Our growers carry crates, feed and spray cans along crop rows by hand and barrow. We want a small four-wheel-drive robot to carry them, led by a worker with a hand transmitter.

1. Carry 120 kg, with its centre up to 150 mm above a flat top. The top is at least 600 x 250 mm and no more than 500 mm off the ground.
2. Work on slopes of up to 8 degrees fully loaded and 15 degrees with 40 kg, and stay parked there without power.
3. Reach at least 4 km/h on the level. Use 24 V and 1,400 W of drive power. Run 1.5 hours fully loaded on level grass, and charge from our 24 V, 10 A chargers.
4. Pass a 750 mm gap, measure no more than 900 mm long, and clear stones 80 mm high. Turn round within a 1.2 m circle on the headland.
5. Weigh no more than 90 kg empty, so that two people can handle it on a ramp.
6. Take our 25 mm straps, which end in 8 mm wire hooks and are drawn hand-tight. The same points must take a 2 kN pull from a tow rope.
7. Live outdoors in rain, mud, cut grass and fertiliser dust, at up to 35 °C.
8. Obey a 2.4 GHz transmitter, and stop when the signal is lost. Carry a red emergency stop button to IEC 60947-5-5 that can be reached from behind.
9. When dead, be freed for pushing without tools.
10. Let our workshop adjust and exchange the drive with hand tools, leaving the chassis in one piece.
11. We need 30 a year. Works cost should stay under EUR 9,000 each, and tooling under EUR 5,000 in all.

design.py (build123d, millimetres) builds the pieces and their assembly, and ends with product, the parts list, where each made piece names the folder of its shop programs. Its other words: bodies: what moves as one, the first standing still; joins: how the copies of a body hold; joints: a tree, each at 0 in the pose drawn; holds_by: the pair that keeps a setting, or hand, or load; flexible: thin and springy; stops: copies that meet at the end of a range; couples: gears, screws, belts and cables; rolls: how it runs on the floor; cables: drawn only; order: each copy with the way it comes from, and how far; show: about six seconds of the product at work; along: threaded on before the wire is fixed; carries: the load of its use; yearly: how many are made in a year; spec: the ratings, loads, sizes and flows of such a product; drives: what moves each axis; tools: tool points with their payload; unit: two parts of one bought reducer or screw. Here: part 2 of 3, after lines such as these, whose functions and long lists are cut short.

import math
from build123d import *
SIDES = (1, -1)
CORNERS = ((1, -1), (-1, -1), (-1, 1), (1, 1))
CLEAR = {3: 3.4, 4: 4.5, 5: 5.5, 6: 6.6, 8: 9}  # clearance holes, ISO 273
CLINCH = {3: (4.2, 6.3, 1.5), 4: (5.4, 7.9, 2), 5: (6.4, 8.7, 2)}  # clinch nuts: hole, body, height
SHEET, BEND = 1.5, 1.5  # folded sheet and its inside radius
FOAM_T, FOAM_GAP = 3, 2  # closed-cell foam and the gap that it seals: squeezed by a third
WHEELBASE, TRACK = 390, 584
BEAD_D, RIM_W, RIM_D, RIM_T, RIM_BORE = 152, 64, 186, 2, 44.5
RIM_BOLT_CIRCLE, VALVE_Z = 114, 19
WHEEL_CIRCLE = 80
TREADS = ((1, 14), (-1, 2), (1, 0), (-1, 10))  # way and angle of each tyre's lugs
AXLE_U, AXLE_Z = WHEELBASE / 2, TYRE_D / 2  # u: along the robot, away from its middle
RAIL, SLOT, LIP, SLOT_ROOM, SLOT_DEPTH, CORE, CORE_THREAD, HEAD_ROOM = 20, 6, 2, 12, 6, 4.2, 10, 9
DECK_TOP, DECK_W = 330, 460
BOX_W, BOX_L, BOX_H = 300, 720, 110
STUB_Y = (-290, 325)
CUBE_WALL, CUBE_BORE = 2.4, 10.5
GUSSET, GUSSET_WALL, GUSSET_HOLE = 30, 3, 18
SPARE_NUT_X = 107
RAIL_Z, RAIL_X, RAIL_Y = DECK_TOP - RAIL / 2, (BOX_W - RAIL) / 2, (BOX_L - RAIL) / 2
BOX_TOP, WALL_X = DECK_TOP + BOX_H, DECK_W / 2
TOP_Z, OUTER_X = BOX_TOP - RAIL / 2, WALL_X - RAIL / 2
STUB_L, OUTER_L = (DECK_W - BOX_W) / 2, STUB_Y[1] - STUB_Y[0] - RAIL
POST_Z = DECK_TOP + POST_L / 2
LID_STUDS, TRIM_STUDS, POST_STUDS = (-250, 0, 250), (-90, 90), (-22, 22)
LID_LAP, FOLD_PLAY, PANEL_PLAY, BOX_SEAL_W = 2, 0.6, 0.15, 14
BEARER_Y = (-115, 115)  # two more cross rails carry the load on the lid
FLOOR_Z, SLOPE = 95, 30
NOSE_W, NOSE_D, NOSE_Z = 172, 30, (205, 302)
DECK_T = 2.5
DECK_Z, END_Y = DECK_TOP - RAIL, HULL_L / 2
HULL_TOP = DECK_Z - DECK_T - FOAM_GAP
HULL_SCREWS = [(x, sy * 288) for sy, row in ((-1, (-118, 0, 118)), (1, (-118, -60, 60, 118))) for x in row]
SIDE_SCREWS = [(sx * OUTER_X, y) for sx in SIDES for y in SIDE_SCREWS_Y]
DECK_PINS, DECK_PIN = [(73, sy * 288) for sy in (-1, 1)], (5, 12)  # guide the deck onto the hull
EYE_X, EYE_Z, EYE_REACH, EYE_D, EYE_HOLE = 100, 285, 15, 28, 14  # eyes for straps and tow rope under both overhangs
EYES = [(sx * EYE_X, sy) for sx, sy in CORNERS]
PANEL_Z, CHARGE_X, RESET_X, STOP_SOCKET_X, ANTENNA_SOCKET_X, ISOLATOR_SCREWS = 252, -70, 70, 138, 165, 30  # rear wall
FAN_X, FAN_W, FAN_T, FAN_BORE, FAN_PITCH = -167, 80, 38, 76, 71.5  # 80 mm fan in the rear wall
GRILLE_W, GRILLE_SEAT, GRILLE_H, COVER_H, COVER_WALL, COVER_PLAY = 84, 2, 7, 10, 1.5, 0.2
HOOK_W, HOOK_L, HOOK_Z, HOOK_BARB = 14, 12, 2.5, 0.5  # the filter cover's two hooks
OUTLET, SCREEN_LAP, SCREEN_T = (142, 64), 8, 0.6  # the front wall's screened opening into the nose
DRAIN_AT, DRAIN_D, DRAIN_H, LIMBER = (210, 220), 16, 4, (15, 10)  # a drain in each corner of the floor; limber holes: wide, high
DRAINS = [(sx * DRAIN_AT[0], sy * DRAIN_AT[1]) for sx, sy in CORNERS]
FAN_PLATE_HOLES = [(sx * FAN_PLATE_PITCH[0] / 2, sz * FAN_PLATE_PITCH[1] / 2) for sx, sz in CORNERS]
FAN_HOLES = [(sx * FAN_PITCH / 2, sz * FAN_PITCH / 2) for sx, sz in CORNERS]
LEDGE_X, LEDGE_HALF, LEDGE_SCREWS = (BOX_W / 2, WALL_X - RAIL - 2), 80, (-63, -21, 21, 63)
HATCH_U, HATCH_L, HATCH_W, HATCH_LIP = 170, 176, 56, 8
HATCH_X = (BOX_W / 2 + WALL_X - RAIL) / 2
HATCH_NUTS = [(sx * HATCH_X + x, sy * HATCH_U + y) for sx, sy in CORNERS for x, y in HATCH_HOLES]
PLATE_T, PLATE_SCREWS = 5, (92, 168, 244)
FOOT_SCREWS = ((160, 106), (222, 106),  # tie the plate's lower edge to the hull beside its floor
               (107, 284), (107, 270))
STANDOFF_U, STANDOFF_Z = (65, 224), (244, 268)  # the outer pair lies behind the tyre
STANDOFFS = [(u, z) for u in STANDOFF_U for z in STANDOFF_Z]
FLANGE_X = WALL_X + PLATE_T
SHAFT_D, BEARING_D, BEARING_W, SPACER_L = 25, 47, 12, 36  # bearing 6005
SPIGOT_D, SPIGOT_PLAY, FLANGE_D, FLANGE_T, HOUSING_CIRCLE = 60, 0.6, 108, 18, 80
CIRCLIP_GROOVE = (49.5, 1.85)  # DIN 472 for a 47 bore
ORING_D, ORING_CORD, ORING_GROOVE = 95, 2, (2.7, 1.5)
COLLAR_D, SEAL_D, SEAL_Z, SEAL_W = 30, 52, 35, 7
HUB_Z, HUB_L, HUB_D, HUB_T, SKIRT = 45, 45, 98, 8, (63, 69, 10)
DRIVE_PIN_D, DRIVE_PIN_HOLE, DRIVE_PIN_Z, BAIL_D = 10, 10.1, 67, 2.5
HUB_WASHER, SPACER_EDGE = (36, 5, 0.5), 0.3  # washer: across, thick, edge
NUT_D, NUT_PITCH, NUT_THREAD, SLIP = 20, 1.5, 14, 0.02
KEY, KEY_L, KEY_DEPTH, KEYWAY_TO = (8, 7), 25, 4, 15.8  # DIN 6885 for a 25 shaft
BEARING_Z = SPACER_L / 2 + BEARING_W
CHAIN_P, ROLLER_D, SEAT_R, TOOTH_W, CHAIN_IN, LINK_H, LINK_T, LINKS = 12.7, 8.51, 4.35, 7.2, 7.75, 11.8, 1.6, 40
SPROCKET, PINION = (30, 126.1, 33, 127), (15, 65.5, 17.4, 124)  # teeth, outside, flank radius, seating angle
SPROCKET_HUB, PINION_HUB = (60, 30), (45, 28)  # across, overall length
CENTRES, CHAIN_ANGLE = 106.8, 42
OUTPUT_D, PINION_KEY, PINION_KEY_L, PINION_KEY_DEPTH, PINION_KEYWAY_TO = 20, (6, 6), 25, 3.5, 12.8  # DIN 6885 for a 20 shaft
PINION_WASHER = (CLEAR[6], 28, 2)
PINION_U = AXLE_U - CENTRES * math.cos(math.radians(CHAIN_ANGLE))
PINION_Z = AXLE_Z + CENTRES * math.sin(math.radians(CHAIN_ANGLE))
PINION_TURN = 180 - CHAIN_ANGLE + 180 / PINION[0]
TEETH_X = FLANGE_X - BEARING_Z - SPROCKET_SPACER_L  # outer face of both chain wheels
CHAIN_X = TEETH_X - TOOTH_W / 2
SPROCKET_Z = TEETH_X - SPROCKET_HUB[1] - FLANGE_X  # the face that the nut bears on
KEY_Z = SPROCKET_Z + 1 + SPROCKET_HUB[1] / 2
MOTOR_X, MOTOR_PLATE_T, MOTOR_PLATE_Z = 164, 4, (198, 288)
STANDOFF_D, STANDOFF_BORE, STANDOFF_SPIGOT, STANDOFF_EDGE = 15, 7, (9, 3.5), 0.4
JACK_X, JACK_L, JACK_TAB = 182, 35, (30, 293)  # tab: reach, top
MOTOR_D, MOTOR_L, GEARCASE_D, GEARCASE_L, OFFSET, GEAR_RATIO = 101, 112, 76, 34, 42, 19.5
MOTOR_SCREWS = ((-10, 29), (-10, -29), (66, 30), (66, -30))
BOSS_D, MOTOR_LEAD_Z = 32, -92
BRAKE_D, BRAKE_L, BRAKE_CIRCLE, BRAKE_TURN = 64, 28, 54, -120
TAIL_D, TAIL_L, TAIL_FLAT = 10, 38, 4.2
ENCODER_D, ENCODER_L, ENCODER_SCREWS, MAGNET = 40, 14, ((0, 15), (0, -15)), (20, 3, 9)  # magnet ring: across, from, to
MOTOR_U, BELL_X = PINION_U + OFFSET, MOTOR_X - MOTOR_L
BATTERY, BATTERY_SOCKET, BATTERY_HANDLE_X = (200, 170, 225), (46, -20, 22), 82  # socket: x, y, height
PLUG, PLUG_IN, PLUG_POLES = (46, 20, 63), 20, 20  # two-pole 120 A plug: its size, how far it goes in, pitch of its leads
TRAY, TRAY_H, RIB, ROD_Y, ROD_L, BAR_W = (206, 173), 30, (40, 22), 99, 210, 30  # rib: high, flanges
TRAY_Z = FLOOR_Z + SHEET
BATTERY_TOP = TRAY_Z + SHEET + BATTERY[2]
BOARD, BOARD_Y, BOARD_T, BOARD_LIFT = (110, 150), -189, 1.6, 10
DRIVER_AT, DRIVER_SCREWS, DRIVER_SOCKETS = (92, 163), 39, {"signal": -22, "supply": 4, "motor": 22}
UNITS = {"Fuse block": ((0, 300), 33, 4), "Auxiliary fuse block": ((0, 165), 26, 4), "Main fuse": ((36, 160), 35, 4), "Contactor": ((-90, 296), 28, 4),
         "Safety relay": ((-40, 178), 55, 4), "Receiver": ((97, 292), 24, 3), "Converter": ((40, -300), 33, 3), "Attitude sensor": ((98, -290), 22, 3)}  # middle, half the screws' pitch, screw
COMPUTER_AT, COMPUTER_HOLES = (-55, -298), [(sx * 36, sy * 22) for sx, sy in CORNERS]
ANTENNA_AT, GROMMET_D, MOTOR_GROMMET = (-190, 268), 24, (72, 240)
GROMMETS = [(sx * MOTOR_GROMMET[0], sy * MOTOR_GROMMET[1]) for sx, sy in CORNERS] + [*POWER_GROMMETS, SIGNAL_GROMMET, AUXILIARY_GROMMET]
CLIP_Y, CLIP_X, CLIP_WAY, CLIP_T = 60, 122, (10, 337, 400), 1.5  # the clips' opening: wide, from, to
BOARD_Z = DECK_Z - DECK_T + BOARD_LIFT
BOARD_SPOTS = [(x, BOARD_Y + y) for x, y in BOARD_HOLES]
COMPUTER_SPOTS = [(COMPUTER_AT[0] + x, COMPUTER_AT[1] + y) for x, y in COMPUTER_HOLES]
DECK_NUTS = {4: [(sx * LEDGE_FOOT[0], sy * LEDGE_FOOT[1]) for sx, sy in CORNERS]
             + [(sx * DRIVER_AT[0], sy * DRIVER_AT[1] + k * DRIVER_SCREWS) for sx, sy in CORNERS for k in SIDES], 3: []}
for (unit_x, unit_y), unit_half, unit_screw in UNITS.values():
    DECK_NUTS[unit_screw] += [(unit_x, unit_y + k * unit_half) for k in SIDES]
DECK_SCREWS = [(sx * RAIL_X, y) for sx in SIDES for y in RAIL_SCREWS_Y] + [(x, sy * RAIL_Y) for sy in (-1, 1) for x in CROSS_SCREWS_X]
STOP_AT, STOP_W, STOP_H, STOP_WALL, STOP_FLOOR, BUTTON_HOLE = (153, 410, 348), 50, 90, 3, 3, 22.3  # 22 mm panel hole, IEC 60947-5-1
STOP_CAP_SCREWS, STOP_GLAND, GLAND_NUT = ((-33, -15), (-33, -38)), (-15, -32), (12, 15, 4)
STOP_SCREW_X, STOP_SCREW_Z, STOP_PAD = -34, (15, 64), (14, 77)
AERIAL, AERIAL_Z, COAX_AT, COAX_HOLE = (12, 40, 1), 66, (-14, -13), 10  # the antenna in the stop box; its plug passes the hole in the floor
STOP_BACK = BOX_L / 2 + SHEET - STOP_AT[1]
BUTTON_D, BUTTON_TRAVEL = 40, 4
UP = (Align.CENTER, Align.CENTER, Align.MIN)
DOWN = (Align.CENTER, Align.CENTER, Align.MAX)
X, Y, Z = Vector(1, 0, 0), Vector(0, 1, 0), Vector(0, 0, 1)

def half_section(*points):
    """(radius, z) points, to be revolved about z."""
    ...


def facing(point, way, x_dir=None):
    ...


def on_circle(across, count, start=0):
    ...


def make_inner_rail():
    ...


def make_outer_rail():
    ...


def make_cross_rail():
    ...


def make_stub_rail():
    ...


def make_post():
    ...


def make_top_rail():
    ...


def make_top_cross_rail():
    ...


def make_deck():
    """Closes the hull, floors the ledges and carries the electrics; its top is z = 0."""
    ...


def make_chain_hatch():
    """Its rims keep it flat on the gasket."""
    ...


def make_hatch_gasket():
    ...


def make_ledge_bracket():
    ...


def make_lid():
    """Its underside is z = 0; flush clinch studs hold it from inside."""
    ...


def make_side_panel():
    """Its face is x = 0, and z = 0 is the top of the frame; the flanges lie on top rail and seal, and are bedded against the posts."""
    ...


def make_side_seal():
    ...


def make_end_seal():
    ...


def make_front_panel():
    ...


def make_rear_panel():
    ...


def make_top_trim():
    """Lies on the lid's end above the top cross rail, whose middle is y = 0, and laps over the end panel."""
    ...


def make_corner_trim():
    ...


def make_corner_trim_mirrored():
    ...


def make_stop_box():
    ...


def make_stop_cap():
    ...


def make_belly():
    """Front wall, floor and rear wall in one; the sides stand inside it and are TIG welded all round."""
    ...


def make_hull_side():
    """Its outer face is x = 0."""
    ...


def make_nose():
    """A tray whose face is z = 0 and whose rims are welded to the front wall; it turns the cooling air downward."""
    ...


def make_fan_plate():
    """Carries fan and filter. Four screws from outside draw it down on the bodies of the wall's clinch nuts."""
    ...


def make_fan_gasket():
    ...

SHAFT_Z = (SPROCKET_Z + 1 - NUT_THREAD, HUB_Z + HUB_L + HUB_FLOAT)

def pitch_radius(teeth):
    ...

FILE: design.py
def make_gearmotor_case():
    """About the output shaft; z = 0 is the mounting face."""
    with BuildPart() as part:
        with BuildSketch():
            lean = math.asin((MOTOR_D - GEARCASE_D) / 2 / OFFSET)
            touch = [(x - d / 2 * math.sin(lean), d / 2 * math.cos(lean)) for x, d in ((0, GEARCASE_D), (OFFSET, MOTOR_D))]
            with BuildLine():
                ThreePointArc(touch[0], (-GEARCASE_D / 2, 0), (touch[0][0], -touch[0][1]))
                ThreePointArc(touch[1], (OFFSET + MOTOR_D / 2, 0), (touch[1][0], -touch[1][1]))
                Line(*touch)
                Line(*[(x, -y) for x, y in touch])
            make_face()
        extrude(amount=-GEARCASE_L)
        chamfer(part.faces().sort_by(Axis.Z)[-1].edges(), 1)
        Cylinder(BOSS_D / 2, MOTOR_PLATE_T, align=UP)
        with Locations((OFFSET, 0, -GEARCASE_L)):
            Cylinder(MOTOR_D / 2 - 1, MOTOR_L - GEARCASE_L, align=DOWN)
        with Locations(facing((OFFSET + MOTOR_D / 2 - 4, 0, MOTOR_LEAD_Z), X)):
            Cylinder(7, 14, align=UP)
        for x, d, z0, z1 in ((0, 66, -30, -13), (OFFSET, 21, -30, -13), (OFFSET, 64, -101, -45), (OFFSET, TAIL_D + 0.1, -MOTOR_L, -13), (0, 24.1, -32, 5)):
            with Locations((x, 0, z0)):
                Cylinder(d / 2, z1 - z0, align=UP, mode=Mode.SUBTRACT)
        with Locations(*MOTOR_SCREWS):
            Hole(3, 11)
        with Locations(*[facing((OFFSET + x, y, -MOTOR_L), -Z) for x, y in BELL_HOLES]):
            Hole(2, 9)
    return part.part


BELL_HOLES = on_circle(BRAKE_CIRCLE, 3)
OUTPUT_SHOULDER, OUTPUT_END, OUTPUT_THREAD = TEETH_X - PINION_HUB[1] - MOTOR_X, TEETH_X - MOTOR_X - 0.6, 17
PINION_KEY_AT = (OUTPUT_D / 2 - PINION_KEY_DEPTH, 0, (OUTPUT_SHOULDER + OUTPUT_END) / 2)


def make_gearmotor_output():
    shaft = (OUTPUT_D - SLIP) / 2
    with BuildPart() as part:
        revolve(half_section((0, -31.9), (12, -31.9), (12, -28), (32, -28), (32, -13.1), (12, -13.1), (12, OUTPUT_SHOULDER), (shaft, OUTPUT_SHOULDER),
                             (shaft, OUTPUT_END - 0.5), (shaft - 0.5, OUTPUT_END), (0, OUTPUT_END)), Axis.Z)
        with BuildSketch(Plane(PINION_KEY_AT, x_dir=Z, z_dir=X)):
            SlotOverall(PINION_KEY_L, PINION_KEY[0])
        extrude(amount=PINION_KEY_DEPTH, mode=Mode.SUBTRACT)
        with Locations((0, 0, OUTPUT_END)):
            Hole(3, OUTPUT_THREAD)
    return part.part


def make_gearmotor_rotor():
    tail, end = TAIL_D / 2, -MOTOR_L - TAIL_L
    with BuildPart() as part:
        revolve(half_section((0, end), (tail, end), (tail, -100.9), (31, -100.9), (31, -45.1), (tail, -45.1), (tail, -29), (9.5, -29), (9.5, -14), (0, -14)), Axis.Z)
        with Locations((TAIL_FLAT + 2, 0, -MOTOR_L - 1)):
            Box(4, TAIL_D, TAIL_L, align=DOWN, mode=Mode.SUBTRACT)
    return part.part


def tail_hole():
    with BuildSketch() as hole:
        Circle(TAIL_D / 2 + SLIP)
        with Locations((TAIL_FLAT + SLIP, 0)):
            Rectangle(4, TAIL_D, align=(Align.MIN, Align.CENTER), mode=Mode.SUBTRACT)
    return hole.sketch


def make_brake_body():
    """z = 0 lies on the motor's end bell; the lead leaves toward -x."""
    with BuildPart() as part:
        revolve(half_section((8, 0), (BRAKE_D / 2, 0), (BRAKE_D / 2, 3), (BRAKE_D / 2 - 1, 3), (BRAKE_D / 2 - 1, 8), (BRAKE_D / 2, 8), (BRAKE_D / 2, BRAKE_L - 1),
                             (BRAKE_D / 2 - 1, BRAKE_L), (8, BRAKE_L), (8, 8.1), (23, 8.1), (23, 2.9), (8, 2.9)), Axis.Z)
        with Locations(*[(x, y, BRAKE_L) for x, y in on_circle(BRAKE_CIRCLE, 3)]):
            Hole(CLEAR[4] / 2, BRAKE_L)
        with Locations(*[(x, y, BRAKE_L) for x, y in ENCODER_SCREWS]):
            Hole(1.5, 8)
    return part.part


def make_brake_disc():
    with BuildPart() as part:
        revolve(half_section((0, 3), (22, 3), (22, 8), (7.5, 8), (7.5, 18), (0, 18)), Axis.Z)
        extrude(tail_hole(), amount=20, mode=Mode.SUBTRACT)
    return part.part


def make_encoder():
    """A closed cap over the rotor's tail; z = 0 lies on the brake, and the lead leaves toward -x."""
    r, (ring, z0, z1) = ENCODER_D / 2, MAGNET
    with BuildPart() as part:
        revolve(half_section((6, 0), (r, 0), (r, ENCODER_L - 1), (r - 1, ENCODER_L), (0, ENCODER_L), (0, ENCODER_L - 2), (6, ENCODER_L - 2), (6, z1 + 0.1),
                             (ring / 2 + 0.3, z1 + 0.1), (ring / 2 + 0.3, z0 - 0.1), (6, z0 - 0.1)), Axis.Z)
        with Locations(*[(x, y, ENCODER_L) for x, y in ENCODER_SCREWS]):
            Hole(CLEAR[3] / 2, ENCODER_L)
    return part.part


def make_encoder_ring():
    ring, z0, z1 = MAGNET
    with BuildPart() as part:
        with Locations((0, 0, z0)):
            Cylinder(ring / 2, z1 - z0, align=UP)
        extrude(tail_hole(), amount=z1, mode=Mode.SUBTRACT)
    return part.part


def chain_pins():
    """The pins' places, with the sprocket on the origin and the pinion on +x."""
    big, small = pitch_radius(SPROCKET[0]), pitch_radius(PINION[0])
    leave = math.acos((big - small) / CENTRES)
    on_big, on_small = (math.pi - leave) * SPROCKET[0] / math.tau, leave * PINION[0] / math.tau
    way = lambda angle: Vector(math.cos(angle), math.sin(angle))
    start, end, half = way(leave) * big, X * CENTRES + way(leave) * small, []
    for k in [n + 0.5 for n in range(LINKS // 2)]:
        if k <= on_big:
            half.append(way(math.pi - k * math.tau / SPROCKET[0]) * big)
        elif LINKS // 2 - k <= on_small:
            half.append(X * CENTRES + way((LINKS // 2 - k) * math.tau / PINION[0]) * small)
        else:
            half.append(start + (end - start) * ((k - on_big) / (LINKS / 2 - on_big - on_small)))
    return half + [Vector(p.X, -p.Y) for p in reversed(half)]


def make_chain():
    pins, w = chain_pins(), CHAIN_IN / 2
    links = list(zip(pins, pins[1:] + pins[:1]))
    with BuildPart() as part:
        for first, z in ((0, w), (1, w + LINK_T)):
            with BuildSketch(Plane.XY.offset(z), Plane.XY.offset(-z - LINK_T)):
                for a, b in links[first::2]:
                    SlotCenterPoint((a + b) / 2, b, LINK_H - 0.4 * first)
            extrude(amount=LINK_T)
        with BuildSketch():
            with Locations(*pins):
                Circle(ROLLER_D / 2 - 0.1)
        extrude(amount=w, both=True)
    return part.part


def make_bearing_outer_ring():
    """With balls and seals."""
    outer = BEARING_D / 2
    with BuildPart() as part:
        revolve(half_section((16.05, 0.3), (20.5, 0.3), (20.5, 0), (outer - 0.5, 0), (outer, 0.5), (outer, BEARING_W - 0.5), (outer - 0.5, BEARING_W),
                             (20.5, BEARING_W), (20.5, BEARING_W - 0.3), (16.05, BEARING_W - 0.3)), Axis.Z)
    return part.part


def make_shaft_seal():
    bore, shaft = SEAL_D / 2 + 0.1, COLLAR_D / 2
    with BuildPart() as part:
        revolve(half_section((bore, 0), (bore, SEAL_W), (shaft, SEAL_W), (shaft, SEAL_W - 0.6), (shaft + 1.5, SEAL_W - 2), (shaft - 0.2, 2), (shaft + 1, 0.5),
                             (shaft + 3, 0.5), (shaft + 3, SEAL_W - 2), (bore - 2, SEAL_W - 2), (bore - 2, 0)), Axis.Z)
    return part.part


def make_circlip():
    with BuildPart() as part:
        with BuildSketch():
            Circle(CIRCLIP_GROOVE[0] / 2)
            with Locations((0.8, 0)):
                Circle(21.3, mode=Mode.SUBTRACT)
            Rectangle(BEARING_D, 12, align=(Align.MIN, Align.CENTER), mode=Mode.SUBTRACT)
        extrude(amount=1.75)
    return part.part


def make_o_ring():
    with BuildPart() as part:
        Torus((ORING_D + ORING_CORD) / 2, ORING_CORD / 2)
    return part.part


def key(size, length):
    """DIN 6885 A: long along x, standing on z = 0."""
    with BuildPart() as part:
        with BuildSketch():
            SlotOverall(length, size[0])
        extrude(amount=size[1])
    return part.part


# ---------------------------------------------------------------- bought: electrics
def plug_plan(plane):
    """Two bevelled corners key the plug."""
    with BuildSketch(plane) as plan:
        outline = Rectangle(*PLUG[:2])
        chamfer(outline.vertices().group_by(Axis.Y)[-1], 4)
    return plan.sketch


def make_battery_plug():
    """z = 0 stands on the socket's floor; it is gripped by its ribs and pulled straight up."""
    with BuildPart() as part:
        extrude(plug_plan(Plane.XY), amount=PLUG[2])
        chamfer(part.faces().sort_by(Axis.Z)[0].edges(), 1)
        with Locations(*[(0, 0, PLUG[2] - down) for down in (4, 12, 20)]):
            Box(PLUG[0] - 12, PLUG[1] + 3, 2)
    return part.part


def make_battery():
    """Its top stands above the deck, with two handles and a shrouded socket that faces up."""
    x, y, high = BATTERY_SOCKET
    with BuildPart() as part:
        with BuildSketch():
            RectangleRounded(*BATTERY[:2], 4)
        extrude(amount=BATTERY[2])
        chamfer(part.faces().sort_by(Axis.Z)[0].edges(), 2)
        with Locations((x, y, BATTERY[2])):
            Box(PLUG[0] + 5, PLUG[1] + 5, high, align=UP)
        extrude(plug_plan(Plane.XY.shift_origin((x, y, 0)).offset(BATTERY[2] + high)), amount=-PLUG_IN, mode=Mode.SUBTRACT)
        for k in SIDES:
            with BuildSketch(Plane.YZ.offset(k * BATTERY_HANDLE_X)):
                with Locations((0, BATTERY[2])):
                    RectangleRounded(130, 90, 14)
                    RectangleRounded(110, 70, 8, mode=Mode.SUBTRACT)
            extrude(amount=7, both=True)
    return part.part


DRIVER_H, FUSE_BLOCK_H, CONTACTOR_H = 26, 32, 62
OUTLETS, FUSE_BLOCK_STUDS, CONTACTOR_STUDS = ((13, -14), (-13, -14), (-39, -14), (39, -14)), (40, 15), 11


def make_motor_driver():
    with BuildPart() as part:
        with BuildSketch():
            RectangleRounded(60, 2 * DRIVER_SCREWS + 12, 3)
        extrude(amount=3)
        Box(44, 62, 14, align=UP)
        with GridLocations(52, 8, 2, 8):
            Box(8, 2.5, 24, align=UP)
        with Locations((12, -9), (-12, -9)):
            Cylinder(6, 30, align=UP)
        with Locations(*[(0, y) for y in DRIVER_SOCKETS.values()]):
            Box(16, 9, DRIVER_H, align=UP)
        with Locations(*[(0, k * DRIVER_SCREWS, 3) for k in SIDES]):
            Hole(CLEAR[4] / 2, 3)
    return part.part


def foot(name, width):
    """Plan of the 3 mm foot by which a unit is screwed to the deck."""
    _, half, screw = UNITS[name]
    with BuildSketch() as plan:
        RectangleRounded(width, 2 * half + 10, 3)
        with Locations((0, half), (0, -half)):
            Circle(CLEAR[screw] / 2, mode=Mode.SUBTRACT)
    return plan.sketch


def make_fuse_block():
    with BuildPart() as part:
        extrude(foot("Fuse block", 20), amount=3)
        Box(104, 52, 22, align=UP)
        with Locations(*OUTLETS):
            Box(16, 9, FUSE_BLOCK_H, align=UP)
        with Locations((0, 4), (0, 15)):
            with GridLocations(26, 1, 2, 1):
                Box(19, 5, 30, align=UP)
        with Locations(*[(k * FUSE_BLOCK_STUDS[0], FUSE_BLOCK_STUDS[1]) for k in SIDES]):
            Cylinder(5, 40, align=UP)
    return part.part


MAIN_FUSE, MAIN_LEAD_Z, SAFETY_RELAY = (28, 56, 34), 25, (22.5, 100, 80)


def make_main_fuse():
    """The cover hides fuse and studs; the leads enter at its ends."""
    with BuildPart() as part:
        extrude(foot("Main fuse", 20), amount=3)
        with BuildSketch():
            RectangleRounded(*MAIN_FUSE[:2], 3)
        extrude(amount=MAIN_FUSE[2])
    return part.part


def make_safety_relay():
    """Its keyed terminal plugs sit in both ends."""
    wide, long, high = SAFETY_RELAY
    with BuildPart() as part:
        extrude(foot("Safety relay", wide - 2.5), amount=3)
        Box(wide, long, high - 8, align=UP)
        Box(wide, long - 30, high, align=UP)
    return part.part


AUXILIARY_H, AUXILIARY_STUD, AUXILIARY_WAYS = 28, -13, {"logic": (6, 14), "charge": (-6, 14)}


def make_auxiliary_fuse_block():
    with BuildPart() as part:
        extrude(foot("Auxiliary fuse block", 20), amount=3)
        Box(26, 40, 18, align=UP)
        with Locations((0, AUXILIARY_STUD)):
            Cylinder(4, AUXILIARY_H, align=UP)
        for x, y in AUXILIARY_WAYS.values():
            with Locations((x, y)):
                Box(7, 5, AUXILIARY_H, align=UP)
            with Locations((x, y - 12)):
                Box(4, 11, AUXILIARY_H - 3, align=UP)
    return part.part


def make_contactor():
    with BuildPart() as part:
        extrude(foot("Contactor", 20), amount=3)
        Cylinder(21, CONTACTOR_H - 14, align=UP)
        with Locations((0, CONTACTOR_STUDS), (0, -CONTACTOR_STUDS)):
            Cylinder(5, CONTACTOR_H, align=UP)
        with Locations((-14, 0)):
            Box(7, 9, CONTACTOR_H - 8, align=UP)
    return part.part


CASES = {"Receiver": (26, 36, 14), "Converter": (44, 54, 20), "Attitude sensor": (26, 32, 12)}


def cased(name):
    """A potted unit with two sockets on top."""
    wide, long, high = CASES[name]
    with BuildPart() as part:
        extrude(foot(name, wide - 6), amount=3)
        with BuildSketch():
            RectangleRounded(wide, long, 2)
        extrude(amount=high)
        with Locations((0, 9), (0, -9)):
            Box(10, 6, high + 5, align=UP)
    return part.part


COMPUTER_H, COMPUTER_SOCKETS = 9, {"board": (0, 21), "supply": (22, 4), "sensor": (22, -12)}


def make_computer():
    with BuildPart() as part:
        with BuildSketch():
            RectangleRounded(86, 55, 4)
            with Locations(*COMPUTER_HOLES):
                Circle(1.6, mode=Mode.SUBTRACT)
        extrude(amount=BOARD_T)
        Box(18, 18, 4, align=UP)
        with GridLocations(4, 1, 5, 1):
            Box(1.5, 18, 10, align=UP)
        with Locations((-33, 8), (-33, -9)):
            Box(20, 15, 15, align=UP)
        with Locations(*COMPUTER_SOCKETS.values()):
            Box(11, 6, COMPUTER_H, align=UP)
    return part.part


ISOLATOR_DEPTH, ISOLATOR_STUDS, ISOLATOR_TABS = 50, 12, (15, 42)


def make_isolator():
    """z = 0 lies inside the rear wall; the knob stands outside."""
    with BuildPart() as part:
        with BuildSketch():
            SlotCenterToCenter(2 * ISOLATOR_SCREWS, 20)
            Circle(22)
        extrude(amount=-8)
        Cylinder(21, ISOLATOR_DEPTH - 14, align=DOWN)
        Cylinder(11, 14, align=UP)
        Box(6, 20, 28, align=UP)
        with Locations((0, ISOLATOR_STUDS), (0, -ISOLATOR_STUDS)):
            Cylinder(6, ISOLATOR_DEPTH, align=DOWN)
        with Locations((ISOLATOR_TABS[0], 0), (-ISOLATOR_TABS[0], 0)):
            Box(3, 7, ISOLATOR_TABS[1], align=DOWN)  # the second pole, for the logic supply
        with Locations(*[(k * ISOLATOR_SCREWS, 0) for k in SIDES]):
            Cylinder(2.5, 8, align=DOWN, mode=Mode.SUBTRACT)
    return part.part


PANEL_DEPTH, SOCKET_H = 20, 15


def panel_part(thread, bezel, front, high):
    """A socket or button that goes through a wall from outside; z = 0 bears on the wall."""
    with BuildPart() as part:
        revolve(half_section((0, -PANEL_DEPTH), (thread / 2 - 1.5, -PANEL_DEPTH), (thread / 2 - 1.5, -12), (thread / 2, -11), (thread / 2, 0), (bezel / 2, 0), (bezel / 2, 2),
                             (bezel / 2 - 1, 3), (front / 2, 3), (front / 2, high), (0, high)), Axis.Z)
    return part.part


def make_antenna():
    with BuildPart() as part:
        revolve(half_section((0, -11), (3, -11), (3, 0), (5, 0), (5, 12), (3.5, 50), (2, 52), (0, 52)), Axis.Z)
    return part.part


def make_stop_box_antenna():
    with BuildPart() as part:
        Box(*AERIAL, align=UP)
    return part.part


def make_stop_switch():
    with BuildPart() as part:
        revolve(half_section((0, -42), (10, -42), (10, -15), (11, -14), (11, 0), (14.5, 0), (14.5, 7), (13.5, 8), (8, 8), (8, -1), (0, -1)), Axis.Z)
    return part.part


def make_stop_button():
    under = 8 + BUTTON_TRAVEL
    with BuildPart() as part:
        revolve(half_section((0, 3.2), (7.9, 3.2), (7.9, under), (BUTTON_D / 2 - 2, under), (BUTTON_D / 2, under + 7), (BUTTON_D / 2, under + 14), (0, under + 14)), Axis.Z)
        fillet(part.edges().filter_by(GeomType.CIRCLE).sort_by(Axis.Z)[-1], 4)
    return part.part


def make_gland():
    with BuildPart() as part:
        revolve(half_section((2.6, -8), (6, -8), (6, 5.5), (8.3, 5.5), (8.3, 17), (6, 22), (2.6, 22)), Axis.Z)
        with BuildSketch():
            RegularPolygon(7.5, 6, major_radius=False)
            Circle(2.6, mode=Mode.SUBTRACT)
        extrude(amount=3.5)
    return part.part


def make_grommet():
    hole = GROMMET_D / 2
    with BuildPart() as part:
        revolve(half_section((9, -DECK_T - 2), (hole, -DECK_T - 2), (hole + 2, -DECK_T), (hole, -DECK_T), (hole, 0), (hole + 3, 0), (hole + 2, 2), (9, 2)), Axis.Z)
    return part.part


def make_lead_grommet():
    """z = 0 lies on the stop box's floor."""
    shank = COAX_HOLE / 2 + 0.15
    with BuildPart() as part:
        revolve(half_section((1, -4), (shank - 0.6, -4), (shank, -3), (shank, 0), (shank + 1.5, 0), (shank + 1.5, 1.5), (1, 1.5)), Axis.Z)
    return part.part


def fan_frame(side, high):
    with BuildSketch() as plan:
        RectangleRounded(side, side, 4)
        Circle(FAN_BORE / 2, mode=Mode.SUBTRACT)
        with GridLocations(FAN_PITCH, FAN_PITCH, 2, 2):
            Circle(CLEAR[4] / 2, mode=Mode.SUBTRACT)
    return extrude(plan.sketch, amount=high)


def make_fan():
    """z = 0 lies on its plate; it blows toward +z, into the hull."""
    with BuildPart() as part:
        fan_frame(FAN_W, FAN_T)
        with Locations((0, 0, 2)):
            Cylinder(16, FAN_T - 2, align=UP)
        with Locations((0, 0, FAN_T)):
            Box(FAN_BORE + 2, 3, 2, align=DOWN)
        with Locations((0, 0, 12)), PolarLocations(25, 7):
            Box(22, 1.2, 18, rotation=(40, 0, 0))
    return part.part


def make_fan_grille():
    """A tray for the mat, with a finger guard for a floor; the cover's hooks catch in the two recesses of its rim."""
    with BuildPart() as part:
        with GridLocations(8, 1, 9, 1):
            Box(1.2, FAN_W, GRILLE_SEAT, align=UP)
        fan_frame(GRILLE_W, GRILLE_SEAT)
        with BuildSketch():
            RectangleRounded(GRILLE_W, GRILLE_W, 4)
            RectangleRounded(FAN_W + 1, FAN_W + 1, 3, mode=Mode.SUBTRACT)
        extrude(amount=GRILLE_H)
        with GridLocations(GRILLE_W, 1, 2, 1):
            Box(2 * (HOOK_BARB + COVER_PLAY), HOOK_W + 2, HOOK_Z, align=UP, mode=Mode.SUBTRACT)
    return part.part


def make_filter_mat():
    with BuildPart() as part:
        with BuildSketch() as plan:
            Rectangle(FAN_W, FAN_W)
            chamfer(plan.vertices(), 15)  # clear of the screws' heads
        extrude(amount=GRILLE_H - GRILLE_SEAT)
    return part.part


def make_filter_cover():
    """Overlapping louvres that shed rain; z = 0 lies on the grille's rim. It is pulled off by hand to change the mat."""
    inside, catch = GRILLE_W / 2 + COVER_PLAY, HOOK_Z - GRILLE_H
    outside, barb = inside + COVER_WALL, GRILLE_W / 2 - HOOK_BARB
    with BuildPart() as part:
        with Locations((0, 0, COVER_H / 2)), GridLocations(1, 8, 1, 9):
            Box(FAN_W, 1.2, 11, rotation=(-45, 0, 0))
        Cylinder(FAN_BORE / 2 + 1, COVER_H, align=UP, mode=Mode.INTERSECT)
        with BuildSketch():
            RectangleRounded(2 * outside, 2 * outside, 5.5)
            Circle(FAN_BORE / 2, mode=Mode.SUBTRACT)
        extrude(amount=COVER_H)
        with BuildSketch():
            RectangleRounded(2 * outside, 2 * outside, 5.5)
            RectangleRounded(2 * inside, 2 * inside, 4, mode=Mode.SUBTRACT)
        extrude(amount=catch - 2)
        with Locations((0, 0, catch + HOOK_L)), GridLocations(2 * outside, 1, 2, 1):
            Box(2 * (COVER_WALL + 1), HOOK_W + 2, HOOK_L + 2, align=DOWN, mode=Mode.SUBTRACT)
        hook = [(inside, catch + HOOK_L), (inside, catch + 0.5), (GRILLE_W / 2, catch), (barb, catch - HOOK_BARB), (inside, catch - 2), (outside, catch - 2), (outside, catch + HOOK_L)]
        for sx in SIDES:
            extrude(half_section(*[(sx * x, z) for x, z in hook][::sx]), amount=HOOK_W / 2, both=True)
    return part.part


def make_outlet_screen():
    """Woven wire in a flat rim."""
    with BuildPart() as part:
        with BuildSketch():
            RectangleRounded(*[size + 2 * SCREEN_LAP for size in OUTLET], 4)
            with GridLocations(OUTLET[0] / 12, OUTLET[1] / 6, 12, 6):
                Rectangle(OUTLET[0] / 12 - 1, OUTLET[1] / 6 - 1, mode=Mode.SUBTRACT)
        extrude(amount=SCREEN_T)
    return part.part


def make_drain():
    """z = 0 lies under the floor. Water runs in by the notches of the bead, and out by four slits behind the cap, which keeps splash out."""
    hole, bore = DRAIN_D / 2, DRAIN_D / 2 - 2.5
    with BuildPart() as part:
        revolve(half_section((bore, -2 * SHEET), (hole - 0.5, -2 * SHEET), (hole + 1, -SHEET), (hole, -SHEET), (hole, 0), (hole + 3, 0), (hole + 3, DRAIN_H - 1),
                             (hole + 2, DRAIN_H), (0, DRAIN_H), (0, DRAIN_H - 1), (bore, DRAIN_H - 1)), Axis.Z)
        with Locations((0, 0, -SHEET)), PolarLocations(0, 2, angular_range=180):
            Box(2 * DRAIN_D, 3, SHEET, align=DOWN, mode=Mode.SUBTRACT)
        with Locations((0, 0, 1)), PolarLocations(0, 2, angular_range=180):
            Box(2 * DRAIN_D, 7, DRAIN_H - 2, align=UP, mode=Mode.SUBTRACT)
    return part.part


def make_cable_clip():
    """z = 0 lies on the rail; the saddle stands toward +x and holds the leads one above the other."""
    wide, low, high = CLIP_WAY
    middle = RAIL_X - RAIL / 2 - CLIP_X
    with BuildPart() as part:
        with BuildSketch(Plane.XZ):
            Polygon((-6, 0), (RAIL / 2, 0), (low - RAIL_Z, middle - wide / 2), (low - RAIL_Z - CLIP_T, middle), (RAIL / 2 - 2, CLIP_T), (-6, CLIP_T), align=None)
            with Locations(((low + high) / 2 - RAIL_Z, middle)):
                RectangleRounded(high - low + 2 * CLIP_T, wide + 2 * CLIP_T, 2.5)
                RectangleRounded(high - low, wide, 1, mode=Mode.SUBTRACT)
        extrude(amount=6, both=True)
        with Locations((0, 0, CLIP_T)):
            Hole(CLEAR[5] / 2, CLIP_T)
    return part.part


# ---------------------------------------------------------------- bought: frame fittings and fasteners
def make_corner_cube():
    """The rails meet its -x, -y and -z faces; each screw goes in through the face opposite."""
    with BuildPart() as part:
        Box(RAIL, RAIL, RAIL)
        chamfer(part.edges(), 0.5)
        with Locations(*[facing(way * (RAIL / 2), way) for way in (X, Y, Z)]):
            Hole(CLEAR[5] / 2, RAIL)
        for way, across in ((Z, CUBE_BORE + 0.5), (X, CUBE_BORE), (Y, CUBE_BORE)):
            with Locations(facing(way * (RAIL / 2), way)):
                Hole(across / 2, RAIL - CUBE_WALL)
    return part.part


def make_gusset():
    high = RAIL - 1
    with BuildPart() as part:
        with BuildSketch():
            Polygon((0, 0), (GUSSET, 0), (GUSSET, GUSSET_WALL), (GUSSET_WALL, GUSSET), (0, GUSSET), align=None)
        extrude(amount=high / 2, both=True)
        with Locations((GUSSET_WALL, GUSSET_WALL)):
            Box(GUSSET, GUSSET, high - 5, align=(Align.MIN, Align.MIN, Align.CENTER), mode=Mode.SUBTRACT)
        with Locations(facing((GUSSET_HOLE, 0, 0), Y), facing((0, GUSSET_HOLE, 0), X)):
            Hole(CLEAR[5] / 2, GUSSET_WALL + 1)
    return part.part


def make_end_cap():
    with BuildPart() as part:
        with BuildSketch():
            RectangleRounded(RAIL, RAIL, 1.5)
        extrude(amount=3)
        chamfer(part.faces().sort_by(Axis.Z)[-1].edges(), 0.6)
        Cylinder(CORE / 2 + 0.05, 5, align=DOWN)
    return part.part


def cube_cap(bore):
    with BuildPart() as part:
        Cylinder(bore / 2 + 0.05, 3, align=DOWN)
    return part.part


def make_slot_nut():
    """z = 0 is the rail's face and the slot runs along y; its sprung ball bears on the slot's floor and keeps it where it is set."""
    half = [(SLOT / 2 - 0.1, 0.8 - LIP), (SLOT / 2 - 0.1, -LIP), (5.2, -LIP), (5.2, -LIP - 1.4), (3.3, -LIP - 3.3)]
    with BuildPart() as part:
        with BuildSketch(Plane.XZ):
            Polygon(*half, *[(-x, z) for x, z in reversed(half)], align=None)
        extrude(amount=5, both=True)
        extrude(part.faces().sort_by(Axis.Y)[-1], amount=3)
        with Locations((0, 5.5, 1.5 - SLOT_DEPTH)):
            Sphere(1.5)
        Hole(2.5, SLOT_DEPTH)
    return part.part


HEADS = {"ISO7380": {3: (5.7, 1.65, 2), 4: (7.6, 2.2, 2.5), 5: (9.5, 2.75, 3), 6: (10.5, 3.3, 4)},
         "ISO4762": {4: (7, 4, 3), 5: (8.5, 5, 4), 6: (10, 6, 5), 8: (13, 8, 6)}, "ISO4026": {5: (5, 3, 2.5), 6: (6, 6, 3)},
         "DIN7984": {5: (8.5, 3.5, 3)}, "ISO4017": {6: (10, 4, 0)}, "DIN6921": {8: (13, 8, 0)}}  # across, high, key


def screw(norm, d, length, flange=0):
    (across, high, socket), r = HEADS[norm][d], d / 2
    cap = [(r, 0), (across / 2, 0), (across / 2, 0.9 * high), (0.45 * across, high), (0, high)]
    head = {"ISO7380": [(r, 0), (across / 2, 0), (across / 2, 0.15 * high), (0.42 * across, 0.55 * high), (0.22 * across, high), (0, high)],
            "ISO4762": cap, "DIN7984": cap}.get(norm, [(r, 0), (0, 0)])
    with BuildPart() as part:
        revolve(half_section((0, -length), (r - 0.4, -length), (r, 0.4 - length), *head), Axis.Z)
        with BuildSketch(Plane.XY.offset(head[-1][1])):
            RegularPolygon((socket or across) / 2, 6, major_radius=False)
        extrude(amount=-0.55 * high if socket else high, mode=Mode.SUBTRACT if socket else Mode.ADD)
        if flange:
            Cylinder(flange / 2, d / 5, align=UP)
    return part.part


def nut(d, flats, high, flange=0):
    with BuildPart() as part:
        with BuildSketch():
            RegularPolygon(flats / 2, 6, major_radius=False)
        extrude(amount=high)
        if flange:
            Cylinder(flange / 2, 1, align=UP)
        Hole(d / 2, high)
    return part.part


def lock_nut(d, flats, high, overall):
    """With a nylon insert."""
    with BuildPart() as part:
        add(nut(d, flats, high))
        Cylinder(0.44 * flats, overall, align=UP)
        Hole(d / 2, overall)
    return part.part


def clinch_nut(d):
    hole, body, high = CLINCH[d]
    with BuildPart() as part:
        revolve(half_section((d / 2, -0.9), (hole / 2, -0.9), (hole / 2, 0), (body / 2, 0), (body / 2, high), (d / 2, high)), Axis.Z)
    return part.part


def insert(d, length):
    with BuildPart() as part:
        Cylinder(d / 2 + 0.5, length, align=DOWN)
        Hole(d / 2, length)
    return part.part


def make_battery_rod():
    with BuildPart() as part:
        Cylinder(2.5, ROD_L, align=DOWN)
        chamfer(part.edges().filter_by(GeomType.CIRCLE), 0.5)
    return part.part


def pin(d, length):
    with BuildPart() as part:
        revolve(half_section((0, 0), (d / 2, 0), (d / 2, length - 0.6), (d / 2 - 0.6, length), (0, length)), Axis.Z)
    return part.part


# ---------------------------------------------------------------- where every copy stands; its own +z is the way it comes from
def drive(x, u, z, way=1, turn=0):
    """The same place at all four corners; +z points outward (way 1) or inboard, +x away from the middle, turned upward by turn."""
    return [facing((sx * x, sy * u, z), X * sx * way, Y * sy) * Rot(0, 0, turn * sx * sy * way) for sx, sy in CORNERS]


def around(x, u, z, spots, way=1):
    return [drive(x, u + a, z + b, way)[k] for k in range(4) for a, b in spots]


def axle(z, way=1):
    return drive(FLANGE_X + z, AXLE_U, AXLE_Z, way)


def upright(spots, z, way=1):
    return [facing((x, y, z), Z * way, X) for x, y in spots]


def shifted(places, by):
    return [place * Pos(0, 0, by) for place in places]


def in_slot(point, out, along):
    return facing(point, out, along.cross(out))


def flat_plate(x, u, z):
    return [facing((sx * x, sy * u, z), X * sy, Y * sy) for sx, sy in CORNERS]


def rear_wall(x, way=1):
    return [facing((x, END_Y - SHEET * (way < 0), PANEL_Z), Y * way, X)]


def in_stop_box(x, y, z, way=Z):
    return facing(Vector(STOP_AT) + Vector(x, y, z), way, X)


CUBES = [(sx, sy, sz) for sz in (-1, 1) for sx, sy in CORNERS]
cube_at = lambda sx, sy, sz: Vector(sx * RAIL_X, sy * RAIL_Y, TOP_Z if sz > 0 else RAIL_Z)
STUBS = [(sx, STUB_Y[sy > 0], sy) for sx, sy in CORNERS]
TURNED = [Rot(0, 0, 0), Rot(0, 0, 180)]
HANDED = {1: (1, 3), -1: (0, 2)}  # the corners that take the plain and the mirrored pieces
AT = {
    # frame
    "Inner rail": [facing((sx * RAIL_X, 0, RAIL_Z), Y, X * -sx) for sx in SIDES],
    "Outer rail": [facing((sx * OUTER_X, sum(STUB_Y) / 2, RAIL_Z), Y, Z) for sx in SIDES],
    "Cross rail": [facing((0, sy * RAIL_Y, RAIL_Z), X, Z) for sy in (-1, 1)] + [facing((0, y, TOP_Z), X, Z) for y in BEARER_Y],
    "Stub rail": [facing((sx * (WALL_X - STUB_L / 2), y, RAIL_Z), X * sx, Y * sy) for sx, y, sy in STUBS],
    "Post": [facing((sx * RAIL_X, sy * RAIL_Y, POST_Z), Z, X) for sx, sy in CORNERS],
    "Top rail": [facing((sx * RAIL_X, 0, TOP_Z), Y, X * sx) for sx in SIDES],
    "Top cross rail": [facing((0, sy * RAIL_Y, TOP_Z), X, Y) for sy in (-1, 1)],
    "Corner cube": [facing(cube_at(sx, sy, sz), Z * sz, X * sx if sx * sy * sz > 0 else Y * sy) for sx, sy, sz in CUBES],
    "Cube screw": [facing(cube_at(*c) - way * (RAIL / 2 - CUBE_WALL), way) for k in range(3) for c in CUBES for way in [(X, Y, Z)[k] * c[k]]],
    "Cube cap": [facing(cube_at(*c) + way * (RAIL / 2), way) for k, cubes in ((0, CUBES), (1, CUBES[:4])) for c in cubes for way in [(X, Y)[k] * c[k]]],
    "Cube plug": [facing(cube_at(*c) - Z * (RAIL / 2), -Z) for c in CUBES[:4]],
    "Rail screw": [facing((sx * (RAIL_X - RAIL / 2 + SLOT_DEPTH), y, RAIL_Z), X * -sx) for sx, y, sy in STUBS]
    + [facing((sx * OUTER_X, y + sy * (RAIL / 2 - SLOT_DEPTH), RAIL_Z), Y * sy) for sx, y, sy in STUBS]
    + [facing((sx * (BOX_W / 2 - SLOT_DEPTH), y, TOP_Z), X * sx) for sx in SIDES for y in BEARER_Y],
    "End cap": [facing((sx * WALL_X, y, RAIL_Z), X * sx, Y) for sx, y, sy in STUBS],
    "Gusset": [facing((sx * BOX_W / 2, y - RAIL / 2, RAIL_Z), Z, -Y if sx > 0 else -X) for sx, y, sy in STUBS],
    "Gusset nut": [in_slot((sx * BOX_W / 2, y - RAIL / 2 - GUSSET_HOLE, RAIL_Z), X * sx, Y) for sx, y, sy in STUBS]
    + [in_slot((sx * (BOX_W / 2 + GUSSET_HOLE), y - RAIL / 2, RAIL_Z), -Y, X) for sx, y, sy in STUBS],
    "Deck nut": [in_slot((x, y, DECK_Z), -Z, Y if abs(x) == RAIL_X else X) for x, y in DECK_SCREWS],

    "Ledge nut": [in_slot((sx * LEDGE_X[0], y, RAIL_Z), X * sx, Y) for sx in SIDES for y in LEDGE_SCREWS],
    "Plate nut": [in_slot((sx * WALL_X, sy * u, RAIL_Z), X * sx, Y) for sx, sy in CORNERS for u in PLATE_SCREWS],
    "Accessory nut": [in_slot((sx * SPARE_NUT_X, -BOX_L / 2, RAIL_Z), -Y, X) for sx in SIDES],
    "Clip nut": [in_slot((sx * (RAIL_X - RAIL / 2), k * CLIP_Y, RAIL_Z), X * -sx, Y) for sx in SIDES for k in SIDES],
    "Cable clip": [facing((sx * (RAIL_X - RAIL / 2), k * CLIP_Y, RAIL_Z), X * -sx, Z) for sx in SIDES for k in SIDES],
    "Deck": [Pos(0, 0, DECK_Z)],
    "Ledge bracket": [turn * Pos(LEDGE_X[0], 0, DECK_Z) for turn in TURNED],
    "Chain hatch": [facing((sx * HATCH_X, sy * HATCH_U, DECK_Z + FOAM_GAP), Z, X * sx) for sx, sy in CORNERS],
    "Clinch nut M4": upright(DECK_NUTS[4], DECK_Z - DECK_T, -1) + upright(HATCH_NUTS, DECK_Z),  # the hatches are screwed down on their nuts' bodies, which set the foam's gap
    "Clinch nut M3": upright(DECK_NUTS[3], DECK_Z - DECK_T, -1),
    "Hatch screw": upright(DECK_NUTS[4][:4], DECK_Z + SHEET),
    "Chain hatch screw": upright(HATCH_NUTS, DECK_Z + FOAM_GAP + SHEET),
    # white box
    "Lid": [Pos(0, 0, BOX_TOP)],
    "Side panel": [turn * Pos(BOX_W / 2, 0, DECK_TOP) for turn in TURNED],
    "Front panel": [facing((0, -BOX_L / 2 - SHEET, DECK_TOP), -Y, X)],
    "Rear panel": [facing((0, BOX_L / 2 + SHEET, DECK_TOP), Y, -X)],
    "Side seal": upright([(sx * RAIL_X, 0) for sx in SIDES], DECK_TOP + FOAM_T / 2),
    "End seal": [facing((0, sy * RAIL_Y, DECK_TOP + FOAM_T / 2), Z, Y) for sy in (-1, 1)],
    "Top trim": [turn * Pos(0, -RAIL_Y, BOX_TOP + SHEET) * Rot(0, 0, 180) for turn in TURNED],
    "Corner trim": [facing((sx * RAIL_X, sy * RAIL_Y, POST_Z), Z, X * sy) for sx, sy in CORNERS if sx == sy],
    "Corner trim mirrored": [facing((sx * RAIL_X, sy * RAIL_Y, POST_Z), Z, X * sy) for sx, sy in CORNERS if sx != sy],
    "Lid stud": upright([(sx * RAIL_X, y) for sx in SIDES for y in LID_STUDS], BOX_TOP + SHEET, -1)
    + upright([(x, sy * RAIL_Y) for sy in (-1, 1) for x in TRIM_STUDS], BOX_TOP + 2 * SHEET, -1),
    "Corner stud": [facing((sx * RAIL_X, sy * (BOX_L / 2 + 2 * SHEET), POST_Z + z), Y * -sy) for sx, sy in CORNERS for z in POST_STUDS],
    "Stop box": [Pos(STOP_AT)],
    "Stop cap": [in_stop_box(0, 0, STOP_H)],
    "Stop switch": [in_stop_box(0, 0, STOP_H + STOP_WALL)],
    "Stop switch nut": [in_stop_box(0, 0, STOP_H, -Z)],
    "Cap insert": [in_stop_box(x, y, STOP_H) for x, y in STOP_CAP_SCREWS],
    "Stop box insert": [in_stop_box(STOP_SCREW_X, STOP_BACK, z, -Y) for z in STOP_SCREW_Z],
    "Stop box antenna": [facing(Vector(STOP_AT) + Vector(STOP_W / 2 - STOP_WALL, 0, AERIAL_Z), -X, Y)],
    "Lead grommet": [in_stop_box(*COAX_AT, STOP_FLOOR)],
    "Gland": [in_stop_box(*STOP_GLAND, 0, -Z)],
    "Gland nut": [in_stop_box(*STOP_GLAND, STOP_FLOOR) * Rot(0, 0, 90)],
    # hull
    "Belly": [Pos()],
    "Hull side": [turn * Pos(WALL_X, 0, 0) for turn in TURNED],
    "Nose": [facing((0, -END_Y - NOSE_D, sum(NOSE_Z) / 2), Y, X)],
    "Outlet screen": [facing((0, SHEET - END_Y, sum(NOSE_Z) / 2), Y, X)],
    "Drain": upright(DRAINS, FLOOR_Z, -1),
    "Fan plate": shifted(rear_wall(FAN_X), FOAM_GAP),
    "Fan plate nut": [rear_wall(FAN_X)[0] * Pos(x, y) for x, y in FAN_PLATE_HOLES],  # their bodies set the foam's gap
    "Fan gasket": shifted(rear_wall(FAN_X), FOAM_T / 2),
    "Fan": shifted(rear_wall(FAN_X, -1), -SHEET - FOAM_GAP),
    "Fan grille": shifted(rear_wall(FAN_X), FOAM_GAP + DECK_T),
    "Lashing eye": [facing((x, sy * END_Y, EYE_Z), X * sy, Y * sy) for x, sy in EYES],
    "Battery tray": [Pos(0, 0, TRAY_Z)],
    "Floor rib": [turn * Pos(0, TRAY[1] / 2, TRAY_Z) for turn in TURNED],
    "Deck pin": upright(DECK_PINS, HULL_TOP - SHEET),
    "Hull nut": upright(HULL_SCREWS + SIDE_SCREWS, HULL_TOP),  # the deck is screwed down on their bodies, which set the foam's gap
    "Tray nut": upright([(0, k * ROD_Y) for k in SIDES], TRAY_Z + RIB[0] - SHEET, -1),
    "Foot nut": around(WALL_X - SHEET, 0, 0, FOOT_SCREWS, -1),
    "Foot screw": around(FLANGE_X, 0, 0, FOOT_SCREWS),
    "Hull gasket": [Pos(0, 0, HULL_TOP + FOAM_GAP / 2)],
    "Hull screw": upright(HULL_SCREWS, DECK_Z),
    "Hull side screw": upright(SIDE_SCREWS, DECK_TOP - SLOT_DEPTH),
    "Wheel plate": flat_plate(WALL_X + PLATE_T / 2, AXLE_U, AXLE_Z),
    # axle units and wheels
    "Bearing housing": axle(0),
    "O-ring": axle(ORING_GROOVE[1] / 2, -1),
    "Bearing inner ring": axle(-BEARING_Z) + axle(SPACER_L / 2),
    "Inner spacer": axle(-SPACER_L / 2),
    "Circlip": axle(BEARING_Z),
    "Shaft seal": axle(SEAL_Z),
    "Housing screw": around(WALL_X - SHEET, AXLE_U, AXLE_Z, on_circle(HOUSING_CIRCLE, 4, 45), -1),
    "Sprocket": drive(CHAIN_X, AXLE_U, AXLE_Z),
    "Axle nut": axle(SPROCKET_Z, -1),
    "Sprocket spacer": axle(-BEARING_Z, -1),
    "Sprocket key": [p * facing((SHAFT_D / 2 - KEY_DEPTH, 0, KEY_Z), X, Z) for p in axle(0)],
    "Drive pin": [p * facing((0, 0, DRIVE_PIN_Z), X, Z) for p in axle(0)],
    "Hub": axle(HUB_Z),
    "Hub washer": axle(SHAFT_Z[1]),
    "Hub bolt": axle(SHAFT_Z[1] + HUB_WASHER[1]),
    "Tyre": [facing((sx * TRACK / 2, sy * AXLE_U, AXLE_Z), X * way, Y * -way) * Rot(0, 0, angle) for (sx, sy), (way, angle) in zip(CORNERS, TREADS)],
    "Inner tube": drive(TRACK / 2, AXLE_U, AXLE_Z),
    "Outer rim half": drive(TRACK / 2, AXLE_U, AXLE_Z),
    "Inner rim half": drive(TRACK / 2, AXLE_U, AXLE_Z, -1),
    "Rim bolt": around(TRACK / 2, AXLE_U, AXLE_Z, on_circle(RIM_BOLT_CIRCLE, 4, 45)),
    "Wheel bolt": around(TRACK / 2 + RIM_T, AXLE_U, AXLE_Z, on_circle(WHEEL_CIRCLE, 4, 45)),
    # motor units
    "Motor plate": [drive(MOTOR_X, PINION_U, PINION_Z)[k] for k in HANDED[1]],
    "Motor plate mirrored": [drive(MOTOR_X, PINION_U, PINION_Z)[k] for k in HANDED[-1]],
    "Standoff": around(MOTOR_X + MOTOR_PLATE_T, 0, 0, STANDOFFS),
    "Clamp bar": around(MOTOR_X, 0, sum(STANDOFF_Z) / 2, [(u, 0) for u in STANDOFF_U], -1),
    "Standoff outer screw": around(FLANGE_X, 0, 0, STANDOFFS),
    "Gearmotor case": drive(MOTOR_X, PINION_U, PINION_Z),
    "Gearmotor output": drive(MOTOR_X, PINION_U, PINION_Z, turn=PINION_TURN),
    "Gearmotor rotor": drive(MOTOR_X, MOTOR_U, PINION_Z),
    "Motor screw": around(MOTOR_X + MOTOR_PLATE_T, PINION_U, PINION_Z, MOTOR_SCREWS),
    "Jack screw": upright([(sx * JACK_X, sy * STANDOFF_U[1]) for sx, sy in CORNERS], STANDOFF_Z[1] + STANDOFF_D / 2 + JACK_L),
    "Jack nut": upright([(sx * JACK_X, sy * STANDOFF_U[1]) for sx, sy in CORNERS], JACK_TAB[1]),
    "Pinion": drive(CHAIN_X, PINION_U, PINION_Z, turn=PINION_TURN),
    "Pinion washer": drive(TEETH_X, PINION_U, PINION_Z),
    "Chain": drive(CHAIN_X, AXLE_U, AXLE_Z, turn=180 - CHAIN_ANGLE),
    "Brake body": drive(BELL_X, MOTOR_U, PINION_Z, -1, BRAKE_TURN),
    "Brake disc": drive(BELL_X, MOTOR_U, PINION_Z, -1),
    "Brake screw": around(BELL_X - BRAKE_L, MOTOR_U, PINION_Z, on_circle(BRAKE_CIRCLE, 3), -1),
    # supply and electrics
    "Battery": [Pos(0, 0, TRAY_Z + SHEET)],
    "Battery plug": [Pos(*BATTERY_SOCKET[:2], BATTERY_TOP + BATTERY_SOCKET[2] - PLUG_IN)],
    "Battery bar": [Pos(0, 0, BATTERY_TOP) * Rot(0, 0, 90)],
    "Battery rod": upright([(0, k * ROD_Y) for k in SIDES], TRAY_Z + RIB[0] - 10 + ROD_L),
    "Battery nut": upright([(0, k * ROD_Y) for k in SIDES], BATTERY_TOP + SHEET),
    "Isolator": [rear_wall(0, -1)[0] * Rot(180, 0, 0)],
    "Isolator screw": rear_wall(ISOLATOR_SCREWS) + rear_wall(-ISOLATOR_SCREWS),
    "Charge socket": rear_wall(CHARGE_X),
    "Charge socket nut": rear_wall(CHARGE_X, -1),
    "Reset button": rear_wall(RESET_X),
    "Stop socket": rear_wall(STOP_SOCKET_X),
    "Antenna socket": rear_wall(ANTENNA_SOCKET_X),
    "Panel nut": rear_wall(RESET_X, -1) + rear_wall(STOP_SOCKET_X, -1),
    "Grommet": upright(GROMMETS, DECK_Z),
    "Board standoff": upright(BOARD_SPOTS + COMPUTER_SPOTS, DECK_Z - DECK_T),
    "Control board": [Pos(0, BOARD_Y, BOARD_Z)],
    "Computer": [Pos(*COMPUTER_AT, BOARD_Z)],
    "Motor driver": [facing((sx * DRIVER_AT[0], sy * DRIVER_AT[1], DECK_Z), Z, X * sy) for sx, sy in CORNERS],
    **{name: [Pos(*middle, DECK_Z)] for name, (middle, _, _) in UNITS.items()},
    "Unit screw M4": upright(DECK_NUTS[4][4:], DECK_Z + 3),
    "Unit screw M3": upright(DECK_NUTS[3], DECK_Z + 3),
    "Antenna": upright([ANTENNA_AT], DECK_Z),
    "Antenna nut": upright([ANTENNA_AT], DECK_Z - DECK_T, -1) + rear_wall(ANTENNA_SOCKET_X, -1),
}
AT.update({  # copies that stand on others
    "Gusset screw": shifted(AT["Gusset nut"], GUSSET_WALL),
    "Deck screw": shifted(AT["Deck nut"], DECK_T),
    "Ledge screw": shifted(AT["Ledge nut"], SHEET),
    "Clip screw": shifted(AT["Clip nut"], CLIP_T),
    "Plate screw": shifted(AT["Plate nut"], PLATE_T),
    "Accessory set screw": shifted(AT["Accessory nut"], 5 - SLOT_DEPTH),
    "Hatch gasket": shifted(AT["Chain hatch"], FOAM_T / 2 - FOAM_GAP),
    "Stud nut": shifted(AT["Lid stud"], RAIL + 2 * SHEET) + shifted(AT["Corner stud"], RAIL + 3 * SHEET + PANEL_PLAY),
    "Stop button": AT["Stop switch"],
    "Cap screw": shifted(AT["Cap insert"], STOP_WALL),
    "Stop box screw": shifted(AT["Stop box insert"], SHEET),
    "Axle shaft": AT["Bearing housing"],
    "Drive pin bail": AT["Drive pin"],
    "Bearing outer ring": AT["Bearing inner ring"],
    "Outer spacer": AT["Inner spacer"],
    "Fan screw": [AT["Fan grille"][0] * Pos(x, y, GRILLE_SEAT) for x, y in FAN_HOLES],
    "Fan nut": [AT["Fan"][0] * Pos(x, y, FAN_T) for x, y in FAN_HOLES],
    "Fan plate screw": shifted(AT["Fan plate nut"], FOAM_GAP + DECK_T),
    "Filter mat": shifted(AT["Fan grille"], GRILLE_SEAT),
    "Filter cover": shifted(AT["Fan grille"], GRILLE_H),
    "Pinion key": [p * facing(PINION_KEY_AT, X, Z) for p in AT["Gearmotor output"]],
    "Pinion screw": shifted(AT["Pinion washer"], PINION_WASHER[2]),
    "Encoder": shifted(AT["Brake body"], BRAKE_L),
    "Encoder ring": shifted(AT["Brake disc"], BRAKE_L),
    "Encoder screw": [p * Pos(x, y, BRAKE_L + ENCODER_L) for p in AT["Brake body"] for x, y in ENCODER_SCREWS],
    "Board screw": shifted(AT["Board standoff"], BOARD_LIFT + BOARD_T),
})


def copies(name, shape):
    return [place * shape for place in AT[name]]


if __name__ == "__main__":
    slot_nut, button_m5 = make_slot_nut(), screw("ISO7380", 5, 8)
    assembly = Compound(children=[
        *copies("Inner rail", make_inner_rail()),  # Inner rail
        *copies("Outer rail", make_outer_rail()),  # Outer rail
        *copies("Cross rail", make_cross_rail()),  # Cross rail
        *copies("Stub rail", make_stub_rail()),  # Stub rail
        *copies("Post", make_post()),  # Post
        *copies("Top rail", make_top_rail()),  # Top rail
        *copies("Top cross rail", make_top_cross_rail()),  # Top cross rail
        *copies("Corner cube", make_corner_cube()),  # Corner cube
        *copies("Cube cap", cube_cap(CUBE_BORE)),  # Cube cap
        *copies("Cube plug", cube_cap(CUBE_BORE + 0.5)),  # Cube plug
        *copies("End cap", make_end_cap()),  # End cap
        *copies("Gusset", make_gusset()),  # Gusset
        *copies("Cube screw", screw("ISO7380", 5, 10)),  # Cube screw
        *copies("Rail screw", screw("ISO4762", 5, 22)),  # Rail screw
        *copies("Gusset nut", slot_nut),  # Gusset nut
        *copies("Deck nut", slot_nut),  # Deck nut
        *copies("Ledge nut", slot_nut),  # Ledge nut
        *copies("Plate nut", slot_nut),  # Plate nut
        *copies("Accessory nut", slot_nut),  # Accessory nut
        *copies("Clip nut", slot_nut),  # Clip nut
        *copies("Cable clip", make_cable_clip()),  # Cable clip
        *copies("Clip screw", screw("ISO7380", 5, 6)),  # Clip screw
        *copies("Gusset screw", button_m5),  # Gusset screw
        *copies("Deck screw", button_m5),  # Deck screw
        *copies("Plate screw", screw("ISO7380", 5, 10)),  # Plate screw
        *copies("Ledge screw", screw("ISO7380", 5, 6)),  # Ledge screw
        *copies("Accessory set screw", screw("ISO4026", 5, 5)),  # Accessory set screw
        *copies("Deck", make_deck()),  # Deck
        *copies("Ledge bracket", make_ledge_bracket()),  # Ledge bracket
        *copies("Chain hatch", make_chain_hatch()),  # Chain hatch
        *copies("Hatch gasket", make_hatch_gasket()),  # Hatch gasket
        *copies("Clinch nut M3", clinch_nut(3)),  # Clinch nut M3
        *copies("Clinch nut M4", clinch_nut(4)),  # Clinch nut M4
        *copies("Hull nut", clinch_nut(5)),  # Hull nut
        *copies("Tray nut", clinch_nut(5)),  # Tray nut
        *copies("Foot nut", clinch_nut(5)),  # Foot nut
        *copies("Foot screw", screw("ISO7380", 5, 10)),  # Foot screw
        *copies("Chain hatch screw", screw("ISO7380", 4, 6)),  # Chain hatch screw
        *copies("Hatch screw", screw("ISO7380", 4, 8)),  # Hatch screw
        *copies("Lid", make_lid()),  # Lid
        *copies("Side panel", make_side_panel()),  # Side panel
        *copies("Front panel", make_front_panel()),  # Front panel
        *copies("Rear panel", make_rear_panel()),  # Rear panel
        *copies("Side seal", make_side_seal()),  # Side seal
        *copies("End seal", make_end_seal()),  # End seal
        *copies("Top trim", make_top_trim()),  # Top trim
        *copies("Corner trim", make_corner_trim()),  # Corner trim
        *copies("Corner trim mirrored", make_corner_trim_mirrored()),  # Corner trim mirrored
        *copies("Lid stud", pin(5, 30)),  # Lid stud
        *copies("Corner stud", pin(5, 35)),  # Corner stud
        *copies("Stud nut", nut(5, 8, 5, flange=11.8)),  # Stud nut
        *copies("Stop box", make_stop_box()),  # Stop box
        *copies("Stop cap", make_stop_cap()),  # Stop cap
        *copies("Stop switch", make_stop_switch()),  # Stop switch
        *copies("Stop button", make_stop_button()),  # Stop button
        *copies("Stop box antenna", make_stop_box_antenna()),  # Stop box antenna
        *copies("Lead grommet", make_lead_grommet()),  # Lead grommet
        *copies("Gland", make_gland()),  # Gland
        *copies("Gland nut", nut(*GLAND_NUT)),  # Gland nut
        *copies("Stop switch nut", nut(22, 26, 5)),  # Stop switch nut
        *copies("Cap insert", insert(3, 6)),  # Cap insert
        *copies("Stop box insert", insert(4, 8)),  # Stop box insert
        *copies("Cap screw", screw("ISO7380", 3, 8)),  # Cap screw
        *copies("Stop box screw", screw("ISO7380", 4, 10)),  # Stop box screw
        *copies("Belly", make_belly()),  # Belly
        *copies("Hull side", make_hull_side()),  # Hull side
        *copies("Nose", make_nose()),  # Nose
        *copies("Outlet screen", make_outlet_screen()),  # Outlet screen
        *copies("Drain", make_drain()),  # Drain
        *copies("Fan plate", make_fan_plate()),  # Fan plate
        *copies("Fan gasket", make_fan_gasket()),  # Fan gasket
        *copies("Fan plate nut", clinch_nut(4)),  # Fan plate nut
        *copies("Fan plate screw", screw("ISO7380", 4, 6)),  # Fan plate screw
        *copies("Fan", make_fan()),  # Fan
        *copies("Fan grille", make_fan_grille()),  # Fan grille
        *copies("Filter mat", make_filter_mat()),  # Filter mat
        *copies("Filter cover", make_filter_cover()),  # Filter cover
